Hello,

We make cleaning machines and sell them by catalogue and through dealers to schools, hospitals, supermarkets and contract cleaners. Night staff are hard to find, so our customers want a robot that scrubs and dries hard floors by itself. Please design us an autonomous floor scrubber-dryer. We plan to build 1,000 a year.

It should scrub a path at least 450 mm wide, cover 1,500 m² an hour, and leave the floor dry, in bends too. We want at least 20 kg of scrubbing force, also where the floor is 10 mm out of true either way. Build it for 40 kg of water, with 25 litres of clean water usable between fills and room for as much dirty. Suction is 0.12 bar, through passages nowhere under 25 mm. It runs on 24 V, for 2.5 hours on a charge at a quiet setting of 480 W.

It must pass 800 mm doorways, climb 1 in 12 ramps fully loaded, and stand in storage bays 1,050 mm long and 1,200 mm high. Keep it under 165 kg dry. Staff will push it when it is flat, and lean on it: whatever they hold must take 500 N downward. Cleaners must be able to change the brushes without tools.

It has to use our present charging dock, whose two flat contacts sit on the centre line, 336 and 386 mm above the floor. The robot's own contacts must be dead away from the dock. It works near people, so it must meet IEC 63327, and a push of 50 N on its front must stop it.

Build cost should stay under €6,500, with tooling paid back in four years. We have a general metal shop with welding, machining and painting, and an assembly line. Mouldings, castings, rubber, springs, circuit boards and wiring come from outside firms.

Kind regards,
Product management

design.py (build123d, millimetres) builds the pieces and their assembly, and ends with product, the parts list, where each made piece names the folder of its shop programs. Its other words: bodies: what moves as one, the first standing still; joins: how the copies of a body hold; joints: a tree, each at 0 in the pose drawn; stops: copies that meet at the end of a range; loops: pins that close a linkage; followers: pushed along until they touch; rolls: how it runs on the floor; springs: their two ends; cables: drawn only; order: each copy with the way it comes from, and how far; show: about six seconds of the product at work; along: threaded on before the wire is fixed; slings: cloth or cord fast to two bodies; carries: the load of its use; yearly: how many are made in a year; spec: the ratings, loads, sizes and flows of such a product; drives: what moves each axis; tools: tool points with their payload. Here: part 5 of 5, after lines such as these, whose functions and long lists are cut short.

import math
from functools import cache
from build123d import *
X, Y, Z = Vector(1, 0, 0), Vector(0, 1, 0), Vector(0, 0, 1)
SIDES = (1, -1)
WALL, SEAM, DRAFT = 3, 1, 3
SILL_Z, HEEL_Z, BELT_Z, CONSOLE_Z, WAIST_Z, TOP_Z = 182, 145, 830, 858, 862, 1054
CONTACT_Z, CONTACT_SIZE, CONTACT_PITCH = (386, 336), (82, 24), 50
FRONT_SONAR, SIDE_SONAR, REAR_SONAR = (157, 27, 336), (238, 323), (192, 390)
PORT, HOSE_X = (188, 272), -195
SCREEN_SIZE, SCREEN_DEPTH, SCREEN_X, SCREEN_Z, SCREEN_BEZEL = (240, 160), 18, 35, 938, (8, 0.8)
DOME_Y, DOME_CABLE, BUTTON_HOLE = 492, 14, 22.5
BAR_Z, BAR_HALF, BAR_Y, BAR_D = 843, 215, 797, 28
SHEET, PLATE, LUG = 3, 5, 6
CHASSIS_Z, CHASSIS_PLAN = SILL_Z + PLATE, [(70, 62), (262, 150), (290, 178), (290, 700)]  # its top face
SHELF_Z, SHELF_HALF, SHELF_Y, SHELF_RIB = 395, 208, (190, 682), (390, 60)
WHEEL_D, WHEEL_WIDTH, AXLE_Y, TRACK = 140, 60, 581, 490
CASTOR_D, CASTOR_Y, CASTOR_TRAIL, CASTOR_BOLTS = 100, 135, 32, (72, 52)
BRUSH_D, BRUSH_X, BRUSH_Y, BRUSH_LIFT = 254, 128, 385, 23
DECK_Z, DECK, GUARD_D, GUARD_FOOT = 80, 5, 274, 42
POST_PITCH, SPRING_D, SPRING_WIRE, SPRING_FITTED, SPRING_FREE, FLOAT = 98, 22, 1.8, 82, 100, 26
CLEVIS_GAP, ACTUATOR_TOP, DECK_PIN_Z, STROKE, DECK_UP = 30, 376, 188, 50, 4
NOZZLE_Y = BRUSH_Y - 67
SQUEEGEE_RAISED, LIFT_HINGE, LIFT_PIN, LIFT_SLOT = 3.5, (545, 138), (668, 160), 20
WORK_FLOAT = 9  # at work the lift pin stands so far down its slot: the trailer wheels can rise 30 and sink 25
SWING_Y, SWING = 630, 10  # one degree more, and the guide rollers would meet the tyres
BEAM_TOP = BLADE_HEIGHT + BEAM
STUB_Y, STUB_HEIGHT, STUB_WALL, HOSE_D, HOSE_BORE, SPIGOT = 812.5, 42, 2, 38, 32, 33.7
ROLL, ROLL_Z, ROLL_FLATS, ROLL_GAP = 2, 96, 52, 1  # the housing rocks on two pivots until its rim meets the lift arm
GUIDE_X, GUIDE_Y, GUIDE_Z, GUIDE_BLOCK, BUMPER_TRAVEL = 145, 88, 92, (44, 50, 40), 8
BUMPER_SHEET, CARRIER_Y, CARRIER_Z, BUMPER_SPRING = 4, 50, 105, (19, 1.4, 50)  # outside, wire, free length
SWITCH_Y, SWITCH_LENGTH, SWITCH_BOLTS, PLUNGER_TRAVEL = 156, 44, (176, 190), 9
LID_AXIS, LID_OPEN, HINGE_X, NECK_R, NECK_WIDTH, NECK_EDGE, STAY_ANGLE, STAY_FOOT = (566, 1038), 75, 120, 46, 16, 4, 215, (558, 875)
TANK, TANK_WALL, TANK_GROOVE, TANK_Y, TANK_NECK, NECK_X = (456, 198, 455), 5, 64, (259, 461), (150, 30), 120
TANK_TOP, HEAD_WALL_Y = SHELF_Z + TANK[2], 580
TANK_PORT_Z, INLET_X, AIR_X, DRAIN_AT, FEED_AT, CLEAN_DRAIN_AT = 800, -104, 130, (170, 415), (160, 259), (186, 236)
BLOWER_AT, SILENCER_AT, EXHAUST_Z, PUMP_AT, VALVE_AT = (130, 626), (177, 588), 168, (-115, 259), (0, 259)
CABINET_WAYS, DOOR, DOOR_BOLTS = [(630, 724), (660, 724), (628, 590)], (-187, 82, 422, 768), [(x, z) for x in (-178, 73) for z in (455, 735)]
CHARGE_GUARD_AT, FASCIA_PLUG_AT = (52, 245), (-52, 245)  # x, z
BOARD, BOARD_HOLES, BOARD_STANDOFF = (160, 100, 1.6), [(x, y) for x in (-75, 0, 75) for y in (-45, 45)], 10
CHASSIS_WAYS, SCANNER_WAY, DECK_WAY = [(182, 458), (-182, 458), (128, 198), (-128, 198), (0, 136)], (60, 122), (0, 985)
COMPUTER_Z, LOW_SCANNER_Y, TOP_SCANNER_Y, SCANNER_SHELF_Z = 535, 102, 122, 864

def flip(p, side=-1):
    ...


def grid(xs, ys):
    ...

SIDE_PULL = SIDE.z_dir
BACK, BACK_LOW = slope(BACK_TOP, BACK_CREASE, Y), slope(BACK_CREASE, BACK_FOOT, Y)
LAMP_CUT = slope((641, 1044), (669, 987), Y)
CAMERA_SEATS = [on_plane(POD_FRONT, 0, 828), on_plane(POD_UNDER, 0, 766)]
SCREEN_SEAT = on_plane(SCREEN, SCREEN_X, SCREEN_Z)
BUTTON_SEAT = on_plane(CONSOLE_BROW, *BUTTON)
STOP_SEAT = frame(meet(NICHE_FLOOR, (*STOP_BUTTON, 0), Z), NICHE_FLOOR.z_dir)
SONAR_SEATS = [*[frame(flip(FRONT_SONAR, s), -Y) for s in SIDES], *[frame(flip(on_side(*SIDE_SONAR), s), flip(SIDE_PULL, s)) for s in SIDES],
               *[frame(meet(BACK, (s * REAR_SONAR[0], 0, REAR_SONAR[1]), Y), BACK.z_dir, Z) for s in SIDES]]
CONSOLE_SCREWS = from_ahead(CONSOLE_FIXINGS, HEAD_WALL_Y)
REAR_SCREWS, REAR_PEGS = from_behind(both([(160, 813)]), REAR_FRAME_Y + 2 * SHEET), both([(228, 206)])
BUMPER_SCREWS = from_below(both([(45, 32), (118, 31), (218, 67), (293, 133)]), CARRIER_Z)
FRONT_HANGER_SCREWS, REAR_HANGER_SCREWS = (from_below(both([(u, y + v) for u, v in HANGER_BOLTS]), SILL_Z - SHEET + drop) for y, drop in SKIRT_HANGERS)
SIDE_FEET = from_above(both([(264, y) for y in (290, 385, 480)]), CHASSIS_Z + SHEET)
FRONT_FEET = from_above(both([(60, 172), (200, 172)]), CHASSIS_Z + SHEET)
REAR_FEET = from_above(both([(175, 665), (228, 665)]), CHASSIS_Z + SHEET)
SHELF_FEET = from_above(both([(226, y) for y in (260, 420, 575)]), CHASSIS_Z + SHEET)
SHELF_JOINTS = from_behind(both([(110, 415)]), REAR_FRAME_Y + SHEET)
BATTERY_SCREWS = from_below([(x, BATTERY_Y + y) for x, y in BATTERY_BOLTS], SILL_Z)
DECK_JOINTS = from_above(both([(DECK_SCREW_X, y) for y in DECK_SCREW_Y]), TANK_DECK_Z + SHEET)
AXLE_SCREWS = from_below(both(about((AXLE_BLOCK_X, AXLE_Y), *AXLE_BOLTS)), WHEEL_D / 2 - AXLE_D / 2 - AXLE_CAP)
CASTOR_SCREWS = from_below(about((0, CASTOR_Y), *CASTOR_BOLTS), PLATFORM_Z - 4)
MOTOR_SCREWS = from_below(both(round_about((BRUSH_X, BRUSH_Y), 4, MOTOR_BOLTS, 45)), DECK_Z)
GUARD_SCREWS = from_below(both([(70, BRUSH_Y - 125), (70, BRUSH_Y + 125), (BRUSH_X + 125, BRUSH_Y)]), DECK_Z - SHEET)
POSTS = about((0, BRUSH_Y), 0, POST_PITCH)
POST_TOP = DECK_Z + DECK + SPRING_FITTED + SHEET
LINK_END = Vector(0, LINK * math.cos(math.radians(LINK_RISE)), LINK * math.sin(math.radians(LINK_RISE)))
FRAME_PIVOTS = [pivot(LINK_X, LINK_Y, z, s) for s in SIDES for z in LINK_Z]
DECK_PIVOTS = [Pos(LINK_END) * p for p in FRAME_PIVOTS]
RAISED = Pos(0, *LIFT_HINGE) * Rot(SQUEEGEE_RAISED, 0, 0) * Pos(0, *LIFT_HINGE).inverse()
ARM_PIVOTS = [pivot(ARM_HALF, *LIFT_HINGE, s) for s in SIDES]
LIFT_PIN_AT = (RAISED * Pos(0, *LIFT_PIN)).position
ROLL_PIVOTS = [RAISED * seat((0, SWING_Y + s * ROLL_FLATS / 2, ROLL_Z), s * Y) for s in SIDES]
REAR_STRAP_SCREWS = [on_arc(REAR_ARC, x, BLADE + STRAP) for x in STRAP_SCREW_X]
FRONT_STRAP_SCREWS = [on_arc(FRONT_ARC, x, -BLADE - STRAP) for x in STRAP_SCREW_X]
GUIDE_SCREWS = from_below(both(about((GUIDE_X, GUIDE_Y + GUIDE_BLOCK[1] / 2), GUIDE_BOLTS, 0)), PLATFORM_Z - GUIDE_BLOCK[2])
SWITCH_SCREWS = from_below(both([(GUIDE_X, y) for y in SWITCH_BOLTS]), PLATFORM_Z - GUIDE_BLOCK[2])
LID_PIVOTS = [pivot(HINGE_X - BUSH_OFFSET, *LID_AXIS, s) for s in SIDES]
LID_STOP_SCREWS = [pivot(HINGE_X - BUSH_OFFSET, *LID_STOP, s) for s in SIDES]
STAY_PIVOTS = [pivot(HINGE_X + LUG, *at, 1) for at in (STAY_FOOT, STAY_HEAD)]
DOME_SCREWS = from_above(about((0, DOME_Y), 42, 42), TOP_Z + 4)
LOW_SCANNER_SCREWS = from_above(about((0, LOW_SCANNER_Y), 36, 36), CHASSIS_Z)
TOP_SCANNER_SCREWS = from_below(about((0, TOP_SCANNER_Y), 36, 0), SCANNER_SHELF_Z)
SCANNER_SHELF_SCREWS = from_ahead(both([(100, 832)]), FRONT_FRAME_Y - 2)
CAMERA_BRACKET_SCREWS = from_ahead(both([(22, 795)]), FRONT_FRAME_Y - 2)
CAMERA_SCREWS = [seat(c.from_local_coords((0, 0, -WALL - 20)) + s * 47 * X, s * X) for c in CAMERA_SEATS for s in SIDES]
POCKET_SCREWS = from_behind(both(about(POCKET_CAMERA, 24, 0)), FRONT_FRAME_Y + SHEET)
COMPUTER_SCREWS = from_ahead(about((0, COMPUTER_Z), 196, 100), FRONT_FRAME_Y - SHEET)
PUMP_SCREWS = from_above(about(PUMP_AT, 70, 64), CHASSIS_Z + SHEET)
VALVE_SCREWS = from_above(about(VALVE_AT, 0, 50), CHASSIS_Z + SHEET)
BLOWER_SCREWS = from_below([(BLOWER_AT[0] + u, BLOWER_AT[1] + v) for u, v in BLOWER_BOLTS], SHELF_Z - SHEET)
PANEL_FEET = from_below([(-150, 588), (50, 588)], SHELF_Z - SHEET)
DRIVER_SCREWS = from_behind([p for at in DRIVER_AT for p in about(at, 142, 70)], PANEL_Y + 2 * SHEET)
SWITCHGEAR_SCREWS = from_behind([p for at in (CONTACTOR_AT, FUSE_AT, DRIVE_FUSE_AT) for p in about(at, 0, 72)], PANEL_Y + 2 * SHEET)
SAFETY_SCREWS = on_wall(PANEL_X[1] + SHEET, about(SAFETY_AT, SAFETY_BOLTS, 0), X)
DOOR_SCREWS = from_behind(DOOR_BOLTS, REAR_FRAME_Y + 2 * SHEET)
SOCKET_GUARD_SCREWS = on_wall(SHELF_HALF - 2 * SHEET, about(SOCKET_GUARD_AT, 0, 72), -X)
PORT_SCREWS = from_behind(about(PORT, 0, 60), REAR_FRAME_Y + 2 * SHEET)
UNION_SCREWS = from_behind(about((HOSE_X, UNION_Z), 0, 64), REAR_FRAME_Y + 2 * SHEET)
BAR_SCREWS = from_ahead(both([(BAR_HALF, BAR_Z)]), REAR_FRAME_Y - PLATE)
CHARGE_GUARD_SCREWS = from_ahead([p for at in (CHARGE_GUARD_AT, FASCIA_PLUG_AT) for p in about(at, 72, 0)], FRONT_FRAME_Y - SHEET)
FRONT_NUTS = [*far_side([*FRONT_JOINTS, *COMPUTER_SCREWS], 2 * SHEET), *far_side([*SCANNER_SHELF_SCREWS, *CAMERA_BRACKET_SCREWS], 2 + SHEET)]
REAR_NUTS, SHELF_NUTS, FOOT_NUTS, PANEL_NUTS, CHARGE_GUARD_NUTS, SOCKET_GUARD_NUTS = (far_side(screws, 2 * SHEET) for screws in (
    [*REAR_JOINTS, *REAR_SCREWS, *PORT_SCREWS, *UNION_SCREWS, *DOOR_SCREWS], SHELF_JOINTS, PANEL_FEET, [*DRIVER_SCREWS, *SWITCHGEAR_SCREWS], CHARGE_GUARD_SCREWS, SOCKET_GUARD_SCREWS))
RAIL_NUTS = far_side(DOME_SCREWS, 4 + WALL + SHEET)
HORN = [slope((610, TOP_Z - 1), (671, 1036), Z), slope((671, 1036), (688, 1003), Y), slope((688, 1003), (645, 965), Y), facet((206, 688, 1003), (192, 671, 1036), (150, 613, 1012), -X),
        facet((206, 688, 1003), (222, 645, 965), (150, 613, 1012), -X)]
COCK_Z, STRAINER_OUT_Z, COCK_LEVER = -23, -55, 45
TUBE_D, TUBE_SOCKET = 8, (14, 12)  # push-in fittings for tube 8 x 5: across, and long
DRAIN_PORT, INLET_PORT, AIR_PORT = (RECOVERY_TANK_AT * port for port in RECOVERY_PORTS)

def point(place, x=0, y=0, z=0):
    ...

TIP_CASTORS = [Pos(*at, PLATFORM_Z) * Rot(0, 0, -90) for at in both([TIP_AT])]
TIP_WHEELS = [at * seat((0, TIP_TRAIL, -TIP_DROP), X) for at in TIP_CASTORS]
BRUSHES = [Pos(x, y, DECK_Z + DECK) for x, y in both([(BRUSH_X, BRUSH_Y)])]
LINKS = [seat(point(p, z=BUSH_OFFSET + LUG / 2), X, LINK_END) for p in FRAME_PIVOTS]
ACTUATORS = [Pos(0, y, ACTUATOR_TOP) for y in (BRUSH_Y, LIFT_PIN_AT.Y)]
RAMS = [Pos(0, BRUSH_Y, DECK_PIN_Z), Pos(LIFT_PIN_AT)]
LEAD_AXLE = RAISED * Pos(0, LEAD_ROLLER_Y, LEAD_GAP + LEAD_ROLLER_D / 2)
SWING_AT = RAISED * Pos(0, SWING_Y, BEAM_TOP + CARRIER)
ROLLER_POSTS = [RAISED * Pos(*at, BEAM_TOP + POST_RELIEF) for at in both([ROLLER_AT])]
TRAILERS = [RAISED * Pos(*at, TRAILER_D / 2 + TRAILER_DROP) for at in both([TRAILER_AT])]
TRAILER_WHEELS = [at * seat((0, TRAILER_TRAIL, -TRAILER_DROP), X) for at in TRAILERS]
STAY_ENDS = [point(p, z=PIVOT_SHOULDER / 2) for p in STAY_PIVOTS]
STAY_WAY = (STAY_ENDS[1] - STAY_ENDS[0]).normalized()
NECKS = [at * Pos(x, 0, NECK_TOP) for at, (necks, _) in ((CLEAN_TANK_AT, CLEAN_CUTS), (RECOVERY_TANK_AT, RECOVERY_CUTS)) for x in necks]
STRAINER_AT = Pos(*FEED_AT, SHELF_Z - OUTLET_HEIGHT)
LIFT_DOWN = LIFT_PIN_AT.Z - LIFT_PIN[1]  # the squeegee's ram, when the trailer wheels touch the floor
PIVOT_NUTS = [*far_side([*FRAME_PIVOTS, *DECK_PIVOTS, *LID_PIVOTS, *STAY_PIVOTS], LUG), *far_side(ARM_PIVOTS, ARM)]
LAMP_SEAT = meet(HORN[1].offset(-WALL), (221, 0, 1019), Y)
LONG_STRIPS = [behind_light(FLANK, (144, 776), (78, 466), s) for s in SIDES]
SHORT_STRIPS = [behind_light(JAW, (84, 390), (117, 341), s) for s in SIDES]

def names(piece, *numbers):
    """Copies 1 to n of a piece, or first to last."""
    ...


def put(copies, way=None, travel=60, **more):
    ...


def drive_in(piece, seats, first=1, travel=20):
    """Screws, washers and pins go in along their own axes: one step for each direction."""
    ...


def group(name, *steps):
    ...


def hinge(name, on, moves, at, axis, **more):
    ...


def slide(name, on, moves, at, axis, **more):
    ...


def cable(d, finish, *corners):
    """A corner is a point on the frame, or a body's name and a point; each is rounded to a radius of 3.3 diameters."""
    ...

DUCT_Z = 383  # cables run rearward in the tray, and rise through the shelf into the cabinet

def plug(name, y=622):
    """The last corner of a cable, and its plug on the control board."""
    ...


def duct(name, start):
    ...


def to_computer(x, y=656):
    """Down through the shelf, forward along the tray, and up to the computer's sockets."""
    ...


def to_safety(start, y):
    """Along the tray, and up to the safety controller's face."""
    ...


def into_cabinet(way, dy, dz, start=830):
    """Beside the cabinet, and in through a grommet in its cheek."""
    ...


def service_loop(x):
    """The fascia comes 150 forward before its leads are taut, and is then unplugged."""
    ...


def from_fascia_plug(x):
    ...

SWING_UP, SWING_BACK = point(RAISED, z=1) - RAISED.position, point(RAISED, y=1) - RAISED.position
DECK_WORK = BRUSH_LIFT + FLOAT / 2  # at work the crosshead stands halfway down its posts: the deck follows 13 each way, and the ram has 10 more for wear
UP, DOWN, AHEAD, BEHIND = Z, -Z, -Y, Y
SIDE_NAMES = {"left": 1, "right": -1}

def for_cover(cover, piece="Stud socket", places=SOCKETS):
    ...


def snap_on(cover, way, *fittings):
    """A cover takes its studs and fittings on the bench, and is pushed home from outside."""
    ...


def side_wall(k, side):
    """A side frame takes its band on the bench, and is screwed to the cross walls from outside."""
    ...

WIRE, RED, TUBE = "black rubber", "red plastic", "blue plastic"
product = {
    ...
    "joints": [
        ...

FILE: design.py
        hinge("castor wheels", "castor fork", "castor wheels", (0, CASTOR_Y + CASTOR_TRAIL, CASTOR_D / 2), X),
        *[joint for side, stem, wheel in zip(SIDE_NAMES, TIP_CASTORS, TIP_WHEELS) for joint in (
            hinge(f"{side} corner swivel", "frame", f"{side} corner castor fork", point(stem, z=-8), Z),
            hinge(f"{side} corner wheel", f"{side} corner castor fork", f"{side} corner castor wheel", wheel.position, Y))],
        *[hinge(f"{side} {height} link", "frame", f"{side} {height} link", at.position, X) for (side, height), at in zip(grid(SIDE_NAMES, ("lower", "upper")), LINKS)],
        hinge("deck pivot", "left lower link", "deck", LINKS[0].position + LINK_END, X),
        slide("deck float", "deck", "crosshead", (0, BRUSH_Y, POST_TOP), Z, range=[-FLOAT, 0], holds_by="load", after={"deck lift": DECK_WORK}),
        hinge("deck actuator pivot", "frame", "deck actuator", ACTUATORS[0].position, X),
        slide("deck lift", "deck actuator", "deck ram", point(ACTUATORS[0], z=-120), -Z, range=[-DECK_UP, STROKE - DECK_UP], after={"deck float": 0}),
        *[hinge(f"{side} brush", "deck", f"{side} brush", at.position, Z) for side, at in zip(SIDE_NAMES, BRUSHES)],
        hinge("squeegee arm", "frame", "lift arm", (0, *LIFT_HINGE), X),
        {**slide("squeegee float", "lift arm", "lift pin", LIFT_PIN_AT, SWING_UP, range={"slide": [-LIFT_SLOT, 0]}, holds_by="load", after={"squeegee lift": LIFT_DOWN}), "type": "turn-slide", "about": [1, 0, 0]},
        hinge("squeegee actuator pivot", "frame", "squeegee actuator", ACTUATORS[1].position, X),
        slide("squeegee lift", "squeegee actuator", "squeegee ram", point(ACTUATORS[1], z=-120), -Z, range=[-8, 18], after={"squeegee float.slide": 0}),
        hinge("squeegee roll", "lift arm", "swing housing", point(RAISED, 0, SWING_Y, ROLL_Z), SWING_BACK, range=[-ROLL, ROLL], holds_by="load", after={"squeegee lift": -8, "squeegee float.slide": 0}),
        hinge("squeegee swing", "swing housing", "squeegee", point(SWING_AT, z=28), SWING_UP, range=[-SWING, SWING], holds_by="load"),
        hinge("lead roller", "squeegee", "lead roller", LEAD_AXLE.position, X),
        *[joint for side, post, stem, wheel in zip(SIDE_NAMES, ROLLER_POSTS, TRAILERS, TRAILER_WHEELS) for joint in (
            hinge(f"{side} guide roller", "squeegee", f"{side} guide roller", point(post, z=16), SWING_UP),
            hinge(f"{side} trailer swivel", "squeegee", f"{side} trailer fork", point(stem, z=-8), SWING_UP, holds_by="load"),
            hinge(f"{side} trailer wheel", f"{side} trailer fork", f"{side} trailer wheel", wheel.position, X))],
        slide("bumper", "frame", "bumper", (GUIDE_X, GUIDE_Y + 25, GUIDE_Z), Y, range=[0, BUMPER_TRAVEL]),
        *[slide(f"{side} plunger", "frame", f"{side} switch plunger", (s * GUIDE_X, SWITCH_Y + 2, GUIDE_Z), Y, range=[0, PLUNGER_TRAVEL]) for side, s in SIDE_NAMES.items()],
        hinge("cock", "frame", "cock lever", point(STRAINER_AT, 28, 0, COCK_Z), X, range=[-90, 90], holds_by=["Cock lever-1", "Strainer-1"]),  # drain, feed, shut
        *[hinge(f"cap {k}", "frame", f"cap {k}", point(neck, z=-TANK_WALL / 2), Z, holds_by=[f"Cap gasket-{k}", f"{name} tank-1"])  # a quarter turn either way brings its lugs to the notches
          for k, (neck, name) in enumerate(zip(NECKS, ("Clean", "Recovery", "Recovery")), 1)],
        hinge("lid", "frame", "lid", (0, *LID_AXIS), -X, range=[0, LID_OPEN], holds_by=["Stay tube-1", "Stay rod-1"]),
        hinge("stay pivot", "frame", "stay tube", STAY_ENDS[0], X),
        slide("stay", "stay tube", "stay rod", STAY_ENDS[0] + STAY_WAY * 80, STAY_WAY),
    ],
    "loops": [
        *[{"between": [f"{side} {height} link", "deck"], "at": list(at.position + LINK_END), "axis": [1, 0, 0]} for (side, height), at in list(zip(grid(SIDE_NAMES, ("lower", "upper")), LINKS))[1:]],
        {"between": ["deck ram", "crosshead"], "at": list(RAMS[0].position), "axis": [1, 0, 0]},
        {"between": ["squeegee ram", "lift pin"], "at": list(RAMS[1].position), "axis": [1, 0, 0]},
        {"between": ["stay rod", "lid"], "at": list(STAY_ENDS[1]), "axis": [1, 0, 0]},
    ],
    "stops": [
        {"joint": "bumper", "at": 0, "between": ["End washer-3", "Guide block-1"]}, {"joint": "bumper", "at": BUMPER_TRAVEL, "between": ["Guide rod-1", "Guide block-1"]},
        {"joint": "lid", "at": LID_OPEN, "between": ["Gooseneck-1", "Lid stop screw-1"]},
        {"joint": "deck float", "at": 0, "between": ["Crosshead-1", "End washer-1"]}, {"joint": "deck float", "at": -FLOAT, "between": ["Crosshead-1", "Spring post-1"]},
        *[{"joint": "squeegee float.slide", "at": end, "between": ["Long pin-1", "Lift arm-1"]} for end in (0, -LIFT_SLOT)],
        *[{"joint": "squeegee swing", "at": s * SWING, "between": ["Squeegee carrier-1", "Swing stop-1"]} for s in SIDES],
        *[{"joint": "squeegee roll", "at": s * ROLL, "between": ["Swing housing-1", "Lift arm-1"]} for s in SIDES],
        *[{"joint": f"{side} plunger", "at": end, "between": [f"Switch plunger-{k}", f"Bumper switch-{k}"]} for k, side in enumerate(SIDE_NAMES, 1) for end in (0, PLUNGER_TRAVEL)],
    ],
    "followers": [{"joint": f"{side} plunger", "between": [f"Switch plunger-{k}", f"End screw-{k + 2}"], "toward": -1} for k, side in enumerate(SIDE_NAMES, 1)],
    "springs": [
        *[{"copy": f"Deck spring-{k}", "from": ["deck", [*at, DECK_Z + DECK]], "to": ["crosshead", [*at, POST_TOP - SHEET]]} for k, at in enumerate(POSTS, 1)],
        *[{"copy": f"Bumper spring-{k}", "from": ["frame", [s * GUIDE_X, GUIDE_Y, GUIDE_Z]], "to": ["bumper", [s * GUIDE_X, CARRIER_Y, GUIDE_Z]]} for k, s in enumerate(SIDES, 1)],
    ],
    "slings": [["Squeegee hose-1", "frame", "squeegee"]],
    "rolls": {"along": [0, -1, 0], "wheels": [["left wheel", "Tyre-1"], ["right wheel", "Tyre-2"], ["castor wheels", "Castor wheel-1", "Castor wheel-2"]]},
    "drives": [
        *[{"joint": f"{side} wheel", "by": [f"Hub motor stator-{k}", f"Hub motor rotor-{k}"], "rated": 10, "peak": 25, "speed": 900, "brake": True} for k, side in enumerate(SIDE_NAMES, 1)],
        *[{"joint": f"{side} brush", "by": [f"Brush motor-{k}", f"Brush motor shaft-{k}"], "rated": 4.5, "peak": 12, "speed": 1620} for k, side in enumerate(SIDE_NAMES, 1)],
        *[{"joint": f"{name} lift", "by": [f"Lift actuator-{k}", f"Lift actuator rod-{k}"], "rated": 750, "peak": 1000, "speed": 10, "brake": True} for k, name in enumerate(("deck", "squeegee"), 1)],
    ],
    "tools": [{"on": "Tank shelf-1", "at": [0, 360, SHELF_Z], "payload_kg": 40}],
    "carries": [{"on": ["Tank shelf-1"], "newtons": 400}],
    # Rails: battery 25.6 V 50 Ah. The power button goes to the on/off input of its protection board, which tells the computer over CAN and then cuts every rail.
    #   Battery -> 100 A main fuse (16 mm2) -> contactor -> drive rail 24 V, 53 A, 107 A peak -> drive fuse block:
    #     40 A wheel driver (6 mm2; 20 A, 50 peak), 30 A brush driver (4 mm2; 15 A, 40 peak), 20 A blower (2.5 mm2; 12.5 A), 7.5 A control board's ARMED rail (1.5 mm2).
    #   Main fuse -> logic rail 24 V: 7.5 A computer (it gives 12 V to lidars and screen, 5 V to cameras), 7.5 A control board (it makes 5 V 0.5 A and 3.3 V), 2 A safety controller.
    #   Dock contacts (50 A) and charging socket (30 A) feed the battery, each through a guard whose diode keeps it dead and whose fuse protects its lead.
    # Stop chain: both contacts of the stop button, both outputs of the safety lidar and both contacts of each bumper switch go to the safety controller. It switches
    #   the contactor's coil and the drivers' safe torque off, and reads the mirror contact before each start; the wheel brakes close without current.
    # Drivers: hub motors with brakes and encoders on motor driver 1, brush motors on motor driver 2 (30 A peak each, CAN); the blower has its own.
    #   On the control board: from ARMED, a 3.6 A bridge for each actuator and switches for pump and valve; from the logic rail, a switch for the lights;
    #   inputs for level probes, actuator potentiometers, sonar bus and dock beacon, and the blower's speed signal. No two of its plugs are alike.
    "cables": [
        # supply
        cable(8, RED, (-124, 640, 327), (-124, 640, 706), (26, 640, 706), (26, 599, 706)),
        cable(8, WIRE, (-88, 640, 327), (-88, 640, 692), (44, 640, 692), (44, 599, 692)),
        cable(8, RED, (36, 588, 681), (36, 588, 640)), cable(8, RED, (36, 588, 584), (36, 588, 545)),
        cable(10, WIRE, (16, 588, 498), (-19, 588, 498)), cable(9, WIRE, (16, 588, 538), (-19, 588, 538)),
        cable(8, WIRE, (44, 599, 535), (44, 628, 535), (44, *CABINET_WAYS[2]), (98, *CABINET_WAYS[2]), (98, 628, 524.5)),
        cable(5, WIRE, (24, 599, 520), (24, 628, 520), (-33, 628, 520), *plug("drive", 628)),
        cable(5, WIRE, (22, 599, 686), (22, 622, 686), *plug("power")),
        cable(5, WIRE, (50, 599, 734), (50, 646, 734), (-56, 646, 734), *to_computer(-56, 646)),
        cable(4, WIRE, (52, 599, 712), (52, 648, 712), (52, 648, 469)),
        cable(3, WIRE, point(BUTTON_SEAT.location, x=11, z=-22), (-100, 594, 950), (92, 594, 900), *into_cabinet(0, 0, 0), (-105, 632, 715), (-105, 640, 327)),
        # charging
        cable(6, RED, (25, 34, CONTACT_Z[0]), (25, 56, CONTACT_Z[0]), *service_loop(-31)), cable(6, WIRE, (-25, 34, CONTACT_Z[1]), (-25, 56, CONTACT_Z[1]), *service_loop(-40)),
        cable(6, RED, (-23, 130, FASCIA_PLUG_AT[1]), (23, 130, CHARGE_GUARD_AT[1])),
        cable(6, RED, (36, 137, 265), (36, 137, 335), (-140, 172, DUCT_Z), (-140, 676, DUCT_Z), (-122, 676, 312), (-122, 646, 312)),
        cable(6, WIRE, *from_fascia_plug(-40), (-148, 172, DUCT_Z), (-148, 676, DUCT_Z), (-108, 676, 304), (-108, 646, 304)),
        cable(7, WIRE, (PORT[0], 675, PORT[1]), (PORT[0], 640, PORT[1]), (PORT[0], 640, 301)), cable(7, WIRE, (181, 640, 335), (140, 640, 335), (-30, 640, 312), (-80, 640, 312)),
        # motors and actuators
        *[cable(8, WIRE, (s * 138, AXLE_Y, 70), (s * 104, AXLE_Y, 70), (s * 104, 540, 135), (*way, 135), (*way, DUCT_Z), (x, 510, DUCT_Z), (x, 640, DUCT_Z), (x, 640, 470), (x, 600, 470))
          for s, x, way in zip(SIDES, (-52, -130), CHASSIS_WAYS)],
        *[cable(8, WIRE, ("deck", (s * BRUSH_X, BRUSH_Y, 291)), ("deck", (s * BRUSH_X, BRUSH_Y, 328)), (s * BRUSH_X, 325, 328), (turn, 325, 328), (turn, 325, DUCT_Z), (x, 325, DUCT_Z), (x, 632, DUCT_Z), (x, 632, 578), (x, 600, 578))
          for s, turn, x in ((1, 70, -38), (-1, -186, -77))],
        cable(5, WIRE, ("deck actuator", (39, BRUSH_Y + 19, 342)), ("deck actuator", (39, BRUSH_Y + 45, 342)), (10, 440, DUCT_Z), *duct("deck", 445)),
        cable(5, WIRE, ("squeegee actuator", (-19, LIFT_PIN_AT.Y, 342)), (-46, LIFT_PIN_AT.Y, 342), (-46, 652, DUCT_Z), (-46, 640, 560), (-50, 622, 600), *plug("squeegee")),
        cable(4, WIRE, (-175, PUMP_AT[1], 229), (-192, PUMP_AT[1], 229), (-192, PUMP_AT[1], DUCT_Z), *duct("pump", PUMP_AT[1])),
        cable(4, WIRE, (*VALVE_AT, 273), (*VALVE_AT, 290), (0, 235, 315), (0, 235, DUCT_Z), *duct("valve", 235)),
        cable(3, WIRE, *into_cabinet(1, 3.5, -3, 518), (-50, 663.5, 721), *plug("blower", 640)),
        # stop chain
        cable(4, WIRE, point(STOP_SEAT.location, z=-32), (-178, 666, 822), (40, 668, 822), *into_cabinet(1, -3, -3, 800), (45, 657, 469)),
        cable(4, WIRE, (36, 619, 612), (36, 640, 612), (36, 640, 469)),
        cable(4, WIRE, (28, 618, 452), (-26, 618, 452), (-26, 600, 452)), cable(4, WIRE, (28, 624, 460), (-26, 624, 460), (-26, 624, 560), (-26, 600, 560)),
        cable(3.5, WIRE, (-2.5, LOW_SCANNER_Y + 25, 170), (-2.5, 139, 170), (-2.5, 139, 330), *to_safety(175, 656)),
        *[cable(3, WIRE, (s * 135, 180, 100), (s * 119, 180, 100), (s * 119, 180, 140), (s * 128, 198, 165), (s * 128, 198, 330), (under, 240, 350), (beside, 245, DUCT_Z), *to_safety(245, 646 + 3 * s))
          for s, under, beside in ((1, 100, 70), (-1, -175, -175))],
        # data
        cable(5, WIRE, (-85, 120, COMPUTER_Z - 65), (-85, 120, DUCT_Z), *duct("CAN", 200)),
        cable(4, WIRE, (-104, 600, 610), (-104, 616, 610), *plug("CAN", 616)), cable(4, WIRE, (-104, 600, 548), (-104, 620, 548), (-104, 620, 500), (-104, 600, 500)),
        cable(4, WIRE, (-65, 600, 440), (-65, 630, 440), (28, 630, 440)), cable(4, WIRE, (-117, 600, 440), (-117, 622, 440), (-117, 622, DUCT_Z + 15), (-97, 640, 360), (-97, 640, 327)),
        cable(3.5, WIRE, (2.5, LOW_SCANNER_Y + 25, 170), (2.5, 139, 170), (2.5, 139, 420), (2.5, 130, 440), (2.5, 130, COMPUTER_Z - 65)),
        cable(4, WIRE, (25, TOP_SCANNER_Y, 878), (60, TOP_SCANNER_Y, 878), (60, TOP_SCANNER_Y, COMPUTER_Z + 65)),
        cable(4, WIRE, *[CAMERA_SEATS[0].from_local_coords((15, 0, -depth)) for depth in (28.3, 65)], (15, 120, 700), (15, 120, COMPUTER_Z + 65)),
        cable(4, WIRE, *[CAMERA_SEATS[1].from_local_coords((-15, -down, -16)) for down in (12.5, 40)], (-15, 120, 700), (-15, 120, COMPUTER_Z + 65)),
        *[cable(4, WIRE, (s * 160, 135, 265), (s * 160, 135, COMPUTER_Z), (s * 90, 135, COMPUTER_Z)) for s in SIDES],
        cable(5, WIRE, *[SCREEN_SEAT.from_local_coords((0, 0, -depth)) for depth in (WALL + SCREEN_DEPTH, 55)], *into_cabinet(1, 2.6, 2.6), (-62, 656, 726), *to_computer(-62)),
        cable(5, WIRE, ("lid", (0, DOME_Y, TOP_Z)), ("lid", (0, DOME_Y, 1000)), (0, 500, 925), (0, 555, 925), (0, 555, 987.5), (0, 600, 987.5), (60, 596, 900), *into_cabinet(1, -2.6, 2.6), (-78, 656, 726), *to_computer(-78)),
        # level probes and sonars
        *[cable(3, WIRE, (0, y, TANK_TOP + 16), (0, y, 884), (s * 4, 550, 884), (s * 4, 550, 983), (s * 4, 600, 983), (70, 596, 880), *into_cabinet(0, s * 3, 3), *plug("level", 630 + s * 3)) for s, y in zip(SIDES, TANK_Y)],
        *[cable(3, WIRE, (s * FRONT_SONAR[0], 40, FRONT_SONAR[2]), (s * FRONT_SONAR[0], 90, FRONT_SONAR[2]), (-70, 80, 325), *service_loop(-70)) for s in SIDES],
        cable(3, WIRE, (0, 35, CONTACT_Z[0]), (0, 66, CONTACT_Z[0]), *service_loop(-63)), cable(5, WIRE, *from_fascia_plug(-70), *duct("sonar", 172)),
        *[cable(3, WIRE, *[point(sonar.location, z=-depth) for depth in (13, 45)], (s * 270, 250, 230), (s * 250, 314, 230), (s * 250, 314, 360), (s * 175, 314, 360), (s * 165, 314, DUCT_Z), *duct("sonar", 314))
          for s, sonar in zip(SIDES, SONAR_SEATS[2:4])],
        *[cable(3, WIRE, point(sonar.location, z=-13), (s * REAR_SONAR[0], 702, REAR_SONAR[1]), (s * REAR_SONAR[0], 702, 300), (-139, 702, 345), (-139, 654, 345), *plug("sonar", 654)) for s, sonar in zip(SIDES, SONAR_SEATS[4:])],
        # lights
        *[cable(3, WIRE, *[point(strip, x, 0, -depth) for depth in (1.5, 25)], (-52, 76, 370), *service_loop(-52)) for strips, x in ((LONG_STRIPS, 150), (SHORT_STRIPS, -20)) for strip in strips],
        cable(4, WIRE, *from_fascia_plug(-52), *duct("lights", 172)),
        *[cable(3, WIRE, *[flip(LAMP_SEAT, s) - HORN[1].z_dir * depth for depth in (4, 30)], (s * 222, 596, 1015), (s * 222, 596, 872), (92, 596, 872), *into_cabinet(0, s * 3, -3), (-128, 630, 721), *plug("lights", 630)) for s in SIDES],
        # clean water in tube 8 x 5: strainer, pump, valve, and an arch of the same length to each brush, which pays out as the deck sinks; the cock's drain ends under the chassis
        cable(TUBE_D, TUBE, point(STRAINER_AT, -23, 0, STRAINER_OUT_Z), (PUMP_AT[0] + 35, PUMP_AT[1], point(STRAINER_AT, z=STRAINER_OUT_Z).Z), (PUMP_AT[0] + 35, PUMP_AT[1], CHASSIS_Z + 70)),
        cable(TUBE_D, TUBE, (PUMP_AT[0] + 55, PUMP_AT[1], CHASSIS_Z + 18), (VALVE_AT[0] - 20, VALVE_AT[1], CHASSIS_Z + 18)),
        *[cable(TUBE_D, TUBE, (s * 10, 274, 229), (s * 10, 314, 229), (s * 10, 314, 305), (s * BRUSH_X, 314, 305), ("deck", (s * BRUSH_X, NOZZLE_Y, 150)), ("deck", (s * BRUSH_X, NOZZLE_Y, DECK_Z + DECK + 12))) for s in SIDES],
        cable(TUBE_D, TUBE, point(STRAINER_AT, 0, -16, COCK_Z), point(STRAINER_AT, 0, -56, COCK_Z), (160, 203, 290), (*CLEAN_DRAIN_AT, 225), (*CLEAN_DRAIN_AT, 120)),
    ],
    "order": [
        group("chassis", put("Castor bridge-1"), put(names("Gusset", 2), AHEAD, 100), put(names("Link lug", 2), BEHIND), put("Chassis plate-1", UP),
              put([*names("Arm lug", 2), *names("Wheel bracket", 2), *names("Rear leg", 2)], DOWN, 100)),
        put("@chassis"),
        put([*names("Cable grommet", len(CHASSIS_WAYS)), *names("Cable grommet", 8, 9), "Cable grommet-13"], UP, 15), put("Lower lidar-1", AHEAD, 100), *drive_in("Lidar screw", LOW_SCANNER_SCREWS),
        put(["Castor plate-1", "Castor fork-1", *names("Castor wheel", 2)], DOWN, 100), *drive_in("Castor bolt", CASTOR_SCREWS), put(names("Castor nut", 4), UP, 15),
        *[put([f"Corner castor {part}-{k}" for part in ("stem", "fork", "wheel")], DOWN) for k in (1, 2)], put(names("Corner castor nut", 2), UP, 20),
        put(names("Guide block", 2), DOWN), *drive_in("Guide screw", GUIDE_SCREWS, travel=50),
        group("bumper", put("Bumper carrier-1"), put(names("Guide rod", 2), BEHIND), put(names("Rod screw", 2), AHEAD, 20), put("Bumper-1", UP, 100), *drive_in("Bumper screw", BUMPER_SCREWS),
              put(names("Bumper spring", 2), BEHIND, 100)),
        put("@bumper", AHEAD, 200), put(names("End washer", 3, 4), BEHIND, 10), put(names("End screw", 3, 4), BEHIND, 20),
        *[put([f"Bumper switch-{k}", f"Switch plunger-{k}"], DOWN) for k in (1, 2)], *drive_in("Guide screw", SWITCH_SCREWS, 5, 50),

        group("deck", put("Deck plate-1"), put(names("Deck lug", 2), UP),
              *[step for k, s in enumerate((1, 1, -1, -1), 1) for step in (
                  group(f"link {k}", put(f"Lift link-{k}"), put([f"Link bush-{k}", f"Link bush-{k + 4}"], -s * X, 15)), put(f"@link {k}", s * X, 15))],
              *drive_in("Link screw", DECK_PIVOTS, 5), *drive_in("Pivot nut", PIVOT_NUTS[4:8], 5, 10),
              put(names("Spring post", 2), UP), put(names("Post screw", 2), DOWN, 20), put(names("Deck spring", 2), UP, 100), put("Crosshead-1", UP),
              put(names("End washer", 2), UP), put(names("End screw", 2), UP),
              put(["Lift actuator-1", "Lift actuator rod-1"], UP), put("Short pin-3", X, 50), put("Pin clip-2", BEHIND, 15),
              *[put([f"Brush motor-{k}", f"Brush motor shaft-{k}"], UP, 150) for k in (1, 2)], *drive_in("Motor screw", MOTOR_SCREWS), put(names("Key", 2), X, 15), put(names("Water nozzle", 2), UP, 30),
              *[step for k in (1, 2) for step in (group(f"hub {k}", put(f"Brush hub-{k}"), put(names("Brush magnet", 3 * k - 2, 3 * k), DOWN, 25)), put(f"@hub {k}", DOWN))],
              put(names("Hub washer", 2), DOWN), put(names("Hub screw", 2), DOWN, 25), put("Splash guard-1", DOWN), *drive_in("Guard screw", GUARD_SCREWS)),
        put("@deck", DOWN, 400), *drive_in("Link screw", FRAME_PIVOTS), *drive_in("Pivot nut", PIVOT_NUTS[:4], 1, 10),
        *[put(f"Arm bush-{k}", -s * X, 15) for k, s in enumerate(SIDES, 1)],
        group("carrier", put("Squeegee carrier-1"), put("Lead fork-1", -SWING_UP), put("Lead roller-1", -SWING_UP), put("Short pin-4", X, 50), put("Pin clip-3", BEHIND, 15),
              put("Swing shaft-1", SWING_UP), put("Shaft screw-1", -SWING_UP, 20), put(["Swing bearing outer ring-1", "Swing bearing inner ring-1"], SWING_UP), put("Swing housing-1", SWING_UP),
              put(["Swing bearing outer ring-2", "Swing bearing inner ring-2"], SWING_UP, 30), put("End washer-5", SWING_UP, 20), put("End screw-5", SWING_UP, 20),
              group("lift arm", put("Lift arm-1"), put(["Swing stop-1", *names("Roll lug", 2)], -SWING_UP), *[put(f"Roll bush-{k}", -s * SWING_BACK, 15) for k, s in enumerate(SIDES, 1)]),
              put("@lift arm", SWING_UP), *drive_in("Roll screw", ROLL_PIVOTS, travel=22)),
        put("@carrier", DOWN, 150), *drive_in("Arm screw", ARM_PIVOTS), *drive_in("Pivot nut", PIVOT_NUTS[12:], 13, 10),
        *[put(names("Skirt hanger", 2 * k + 1, 2 * k + 2), s * X, 100) for k, s in enumerate(SIDES)], *drive_in("Hanger screw", [*FRONT_HANGER_SCREWS, *REAR_HANGER_SCREWS]),
        *for_cover("Left skirt"), *for_cover("Right skirt"),
        *[step for k in (1, 2) for step in (put(f"Axle block-{k}", DOWN), put([f"Hub motor stator-{k}", f"Hub motor rotor-{k}", f"Tyre-{k}", f"Brake lever-{k}"], DOWN, 100), put(f"Axle cap-{k}", DOWN))],
        *drive_in("Axle screw", AXLE_SCREWS, travel=70), *[put(names("Axle nut", first, first + 3), path=[[0, 0, 45], [s * 200, 0, 0]]) for first, s in ((1, 1), (5, -1))],
        put(["Pump-1", "Solenoid valve-1"], UP), *drive_in("Pump screw", [*PUMP_SCREWS, *VALVE_SCREWS]),
        group("rear frame", put("Rear frame-1"), *drive_in("Rear frame nut", REAR_NUTS), put(names("Bar post", 2), AHEAD),
              group("push bar", put("Push bar-1"), put(names("Bar plug", 2), AHEAD, 35)), put("@push bar", BEHIND), *drive_in("Bar screw", BAR_SCREWS),
              put(["Hose union-1", "Charging socket-1"], BEHIND), *drive_in("Union screw", [*UNION_SCREWS, *PORT_SCREWS]), put("Socket cap-1", BEHIND, 20)),
        put("@rear frame", BEHIND, 150), *drive_in("Foot screw", REAR_FEET, 17),
        group("shelf", put("Tank shelf-1"), put("Shelf rib-1", UP), put([*names("Actuator clevis", 2), "Cable tray-1"], DOWN), *drive_in("Shelf nut", SHELF_NUTS, travel=10), *drive_in("Socket guard nut", SOCKET_GUARD_NUTS),
              put("Edge guard-1", UP, 20), put("Socket guard-1", -X), *drive_in("Charge guard screw", SOCKET_GUARD_SCREWS, len(CHARGE_GUARD_SCREWS) + 1), put("Blower-1", UP, 100), *drive_in("Blower screw", BLOWER_SCREWS),
              put("Exhaust hose-1", DOWN), put("Hose clamp-6", DOWN, 260)),
        put("@shelf", path=[[0, 0, 20], [0, -5, 0], [0, 0, 730]]), *drive_in("Foot screw", SHELF_FEET), *drive_in("Frame screw", SHELF_JOINTS, 11), put("Short pin-1", X, 45), put("Pin clip-1", BEHIND, 15),
        group("front wall", put("Front frame-1"), *drive_in("Front frame nut", FRONT_NUTS), *drive_in("Charge guard nut", CHARGE_GUARD_NUTS), *for_cover("Fascia"),
              put(["Computer-1", "Charge guard-1", "Fascia plug-1", *names("Corner camera", 2)], AHEAD, 100),
              *drive_in("Computer screw", COMPUTER_SCREWS), *drive_in("Charge guard screw", CHARGE_GUARD_SCREWS), *drive_in("Sensor screw", POCKET_SCREWS, 7),
              group("upper lidar", put("Scanner shelf-1"), put(["Upper lidar-1", "Cable grommet-6"], UP), *drive_in("Sensor screw", TOP_SCANNER_SCREWS)),
              put("@upper lidar", AHEAD, 150), *drive_in("Bracket screw", SCANNER_SHELF_SCREWS), put("Camera bracket-1", AHEAD, 100), *drive_in("Bracket screw", CAMERA_BRACKET_SCREWS, 3),
              *[put(f"Depth camera-{k}", c.z_dir) for k, c in enumerate(CAMERA_SEATS, 1)], *drive_in("Sensor screw", CAMERA_SCREWS, 3)),
        put("@front wall", path=[[0, 0, 10], [0, -250, 0]]), *drive_in("Foot screw", FRONT_FEET, 13),
        group("clean tank", put("Clean tank-1"), put("Tank outlet-1", DOWN), put("Probe grommet-1", UP, 20), put("Level probe-1", UP, 450)), put("@clean tank", UP, 650),
        put(["Strainer-1", "Cock lever-1"], path=[[0, 0, -24], [0, 20, 0], [250, 0, 0]]),
        *[step for k, side in enumerate(SIDE_NAMES) for step in side_wall(k, side)], *drive_in("Foot screw", SIDE_FEET, 7),
        group("electronics", put("Electronics panel-1"), put(names("Board standoff", len(BOARD_HOLES)), AHEAD, 20), *drive_in("Panel nut", PANEL_NUTS), *drive_in("Panel foot nut", FOOT_NUTS), put(names("Cable grommet", 10, 12), X, 15),
              put([*names("Motor driver", 2), "Contactor-1", "Fuse block-1", "Drive fuse block-1", "Control board-1"], BEHIND, 150),
              *drive_in("Driver screw", [*DRIVER_SCREWS, *SWITCHGEAR_SCREWS]), put(names("Board screw", len(BOARD_HOLES)), BEHIND, 15),
              put("Safety controller-1", BEHIND, 120), *drive_in("Driver screw", SAFETY_SCREWS, len(PANEL_NUTS) + 1)),
        put("@electronics", UP, 500), *drive_in("Panel screw", PANEL_FEET, travel=50),
        group("recovery tank", put("Recovery tank-1"), *drive_in("Tank fitting", [INLET_PORT, AIR_PORT], travel=40), put("Drain fitting-1", DOWN, 20),
              put("Float valve-1", path=[[0, -48, 0], [NECK_X - AIR_X, 0, 0], [0, 0, 250]]), put("Debris basket-1", path=[[0, -37, 0], [-NECK_X - INLET_X, 0, 0], [0, 0, 300]]),
              put("Probe grommet-2", UP, 20), put("Full probe-1", UP, 150)),
        put("@recovery tank", UP, 650),
        # each clamp hangs on its spigot until the hose is pushed through it
        put("Hose clamp-1", path=[[0, 0, -22], [0, -20, 0], [70, 0, 0], [0, -25, 0], [200, 0, 0]]), put("Hose clamp-4", UP, 500),
        put(names("Hose clamp", 2, 3), path=[[0, 25, 0], [0, 0, 250]]), put("Hose clamp-5", path=[[0, -22, 0], [0, 0, 800]]),
        *[put(f"{name} hose-1", in_place="threaded") for name in ("Riser", "Air")],
        group("tank deck", put("Tank deck-1"), put(names("Hinge lug", 2), AHEAD), put("Stay lug-1", UP), put("Cable grommet-7", AHEAD, 15), put(names("Tank pad", 2), DOWN),
              group("lid rail", put("Lid rail-1"), put(names("Gooseneck", 2), DOWN), *drive_in("Rail nut", RAIL_NUTS), *[put(f"Lid bush-{k}", -s * X, 15) for k, s in enumerate(SIDES, 1)]),
              put("@lid rail", AHEAD, 100), put(["Stay tube-1", "Stay rod-1"], X, 30), *drive_in("Lid screw", [*LID_PIVOTS, *STAY_PIVOTS]), *drive_in("Pivot nut", PIVOT_NUTS[8:10], 9, 10),
              put(names("Pivot nut", 11, 12), path=[[-15, 0, 0], [0, 0, 15], [0, -450, 0]]), *drive_in("Lid stop screw", LID_STOP_SCREWS)),
        put("@tank deck", UP, 200), *drive_in("Deck screw", DECK_JOINTS),
        *[step for k, neck in enumerate(NECKS, 1) for step in (
            group(f"cap {k}", put(f"Tank cap-{k}"), put(f"Cap gasket-{k}", DOWN, 30)),
            put(f"@cap {k}", path=[[0, 0, 26], [0, -30, 0], [0, 0, 30]], turn={"at": list(neck.position), "axis": [0, 0, 1], "angle": 90}))],
        group("console", put("Console-1"), put("Touch screen-1", AHEAD, 150), put("Power button-1", BUTTON_SEAT.z_dir, 40), put("Emergency stop button-1", STOP_SEAT.z_dir, 40),
              put("Button nut-1", -BUTTON_SEAT.z_dir, 40), put("Button nut-2", -STOP_SEAT.z_dir, 40),
              *[step for k, side in enumerate(("Left", "Right"), 1) for step in (group(f"lamp {k}", put(f"{side} lamp lens-1"), put(f"Lamp LED-{k}", AHEAD)), put(f"@lamp {k}", LAMP_CUT.z_dir))],
              put("Lid seal-1", AHEAD)),
        put("@console", UP, 250), *drive_in("Console screw", CONSOLE_SCREWS),
        put("Lid-1", UP, 200), put("Dome lidar-1", UP), *drive_in("Dome screw", DOME_SCREWS),
        # from here on, each piece goes on from outside, and comes off that way for service
        put("Battery-1", BEHIND, 300), *drive_in("Battery screw", BATTERY_SCREWS),
        put(["Lift actuator-2", "Lift actuator rod-2"], BEHIND, 100), put("Short pin-2", X, 45), put(names("Pin spacer", 2), BEHIND), put("Long pin-1", X, 80), put(names("Pull clip", 2), BEHIND, 15),
        put("Cabinet door-1", BEHIND), *drive_in("Door screw", DOOR_SCREWS),
        *snap_on("Fascia", AHEAD,
                 put(["Camera pod-1", "Front flap-1", *names("Sonar", 2), "Upper dock contact-1", "Lower dock contact-1",
                      *[f"{side} {name}-1" for side in ("Left", "Right") for name in ("long light guide", "short light guide", "pocket")]], AHEAD, 150),
                 put([*names("Corner trim", 2), *names("Long LED strip", 2), *names("Short LED strip", 2), "Contact carrier-1"], BEHIND, 150),
                 put(names("Contact washer", 4), BEHIND), put(names("Contact screw", 4), BEHIND, 20), put("Dock beacon receiver-1", AHEAD, 30)),
        *snap_on("Left quarter panel", SIDE_PULL, put("Hose clip-1", SIDE_PULL), put("Seam strip-1", AHEAD, 10)), *snap_on("Right quarter panel", flip(SIDE_PULL), put("Seam strip-2", AHEAD, 10)),
        put("Drain hose-1", in_place="threaded"), put("Drain cap-1", in_place="threaded"),  # the cap is pushed on while the hose hangs out of its recess
        *snap_on("Left side panel", SIDE_PULL, put("Sonar-3", SIDE_PULL)), *snap_on("Right side panel", flip(SIDE_PULL), put("Sonar-4", flip(SIDE_PULL))),
        group("rear panel", put("Rear panel-1"), put(["Sonar-5", "Sonar-6"], BACK.z_dir)), put("@rear panel", BEHIND, 60), *drive_in("Rear screw", REAR_SCREWS),
        *[put([f"Brush-{k}", f"Brush catch ring-{k}"], path=[[0, 0, -BRUSH_LIFT], [s * 400, 0, 0]]) for k, s in enumerate(SIDES, 1)],
        *snap_on("Left skirt", X), *snap_on("Right skirt", -X),
        group("squeegee", put("Beam top-1"), put(["Beam rear wall-1", "Beam front wall-1"], -SWING_UP), put(["Suction stub-1", *names("Trailer bracket", 2)], SWING_UP),
              put("Rear blade-1", -SWING_UP, 70), put("Front blade-1", -SWING_UP, 70), put(["Rear strap-1", "Front strap-1"], -SWING_UP, 70), *drive_in("Strap screw", [RAISED * s for s in (*REAR_STRAP_SCREWS, *FRONT_STRAP_SCREWS)]),
              *[step for k in (1, 2) for step in (
                  group(f"roller {k}", put(f"Roller post-{k}"), put(f"Guide roller-{k}", -SWING_UP), put(f"Roller washer-{k}", -SWING_UP), put(f"Roller clip-{k}", -X, 20)), put(f"@roller {k}", SWING_UP, 20),
                  group(f"trailer {k}", put([f"Trailer {part}-{k}" for part in ("stem", "fork", "wheel")]), put(f"Trailer nut-{k}", SWING_UP, 40)), put(f"@trailer {k}", -SWING_UP))],
              put(names("Trailer knob", 2), SWING_UP, 30)),
        put("@squeegee", SWING_BACK, 200), put(names("Beam knob", 2), SWING_UP, 20), put("Squeegee hose-1", in_place="threaded"),
    ],
    "show": [
        {"light": True, "move": {"deck lift": BRUSH_LIFT, "deck float": 0, "squeegee lift": LIFT_DOWN, "squeegee float.slide": 0}, "seconds": 0.8},
        {"move": {"deck lift": DECK_WORK, "deck float": -FLOAT / 2, "squeegee lift": LIFT_DOWN + WORK_FLOAT, "squeegee float.slide": -WORK_FLOAT}, "seconds": 0.4},  # the springs add to the deck's weight: 25 kg
        {"move": {"roll": 450, "left brush": 1440, "right brush": -1440, "squeegee swing": 7}, "seconds": 1.3, "steady": True},
        {"move": {"roll": 900, "left brush": 2880, "right brush": -2880, "squeegee swing": -7}, "seconds": 1.3, "steady": True},
        {"move": {"deck lift": -DECK_UP, "deck float": 0, "squeegee lift": -8, "squeegee float.slide": 0, "squeegee swing": 0}, "seconds": 1},
        {"move": {"lid": 70}, "seconds": 1}, {"move": {"lid": 0}, "seconds": 0.8},
    ],
    "spec": {"size": [None, 903, 1080], "grams": 147000, "volts": 24, "watts": 480, "run_hours": 2.5,
             "loads": [{"on": "Push bar-1", "newtons": 500, "way": [0, 0, -1], "at": [0, BAR_Y, BAR_Z]}],
             "flows": [{"of": "air", "bar": 0.12, "in": list(point(RAISED, 0, STUB_Y, BEAM_TOP + 4)), "out": [*SILENCER_AT, EXHAUST_Z + 4], "bore": 25}]},
}
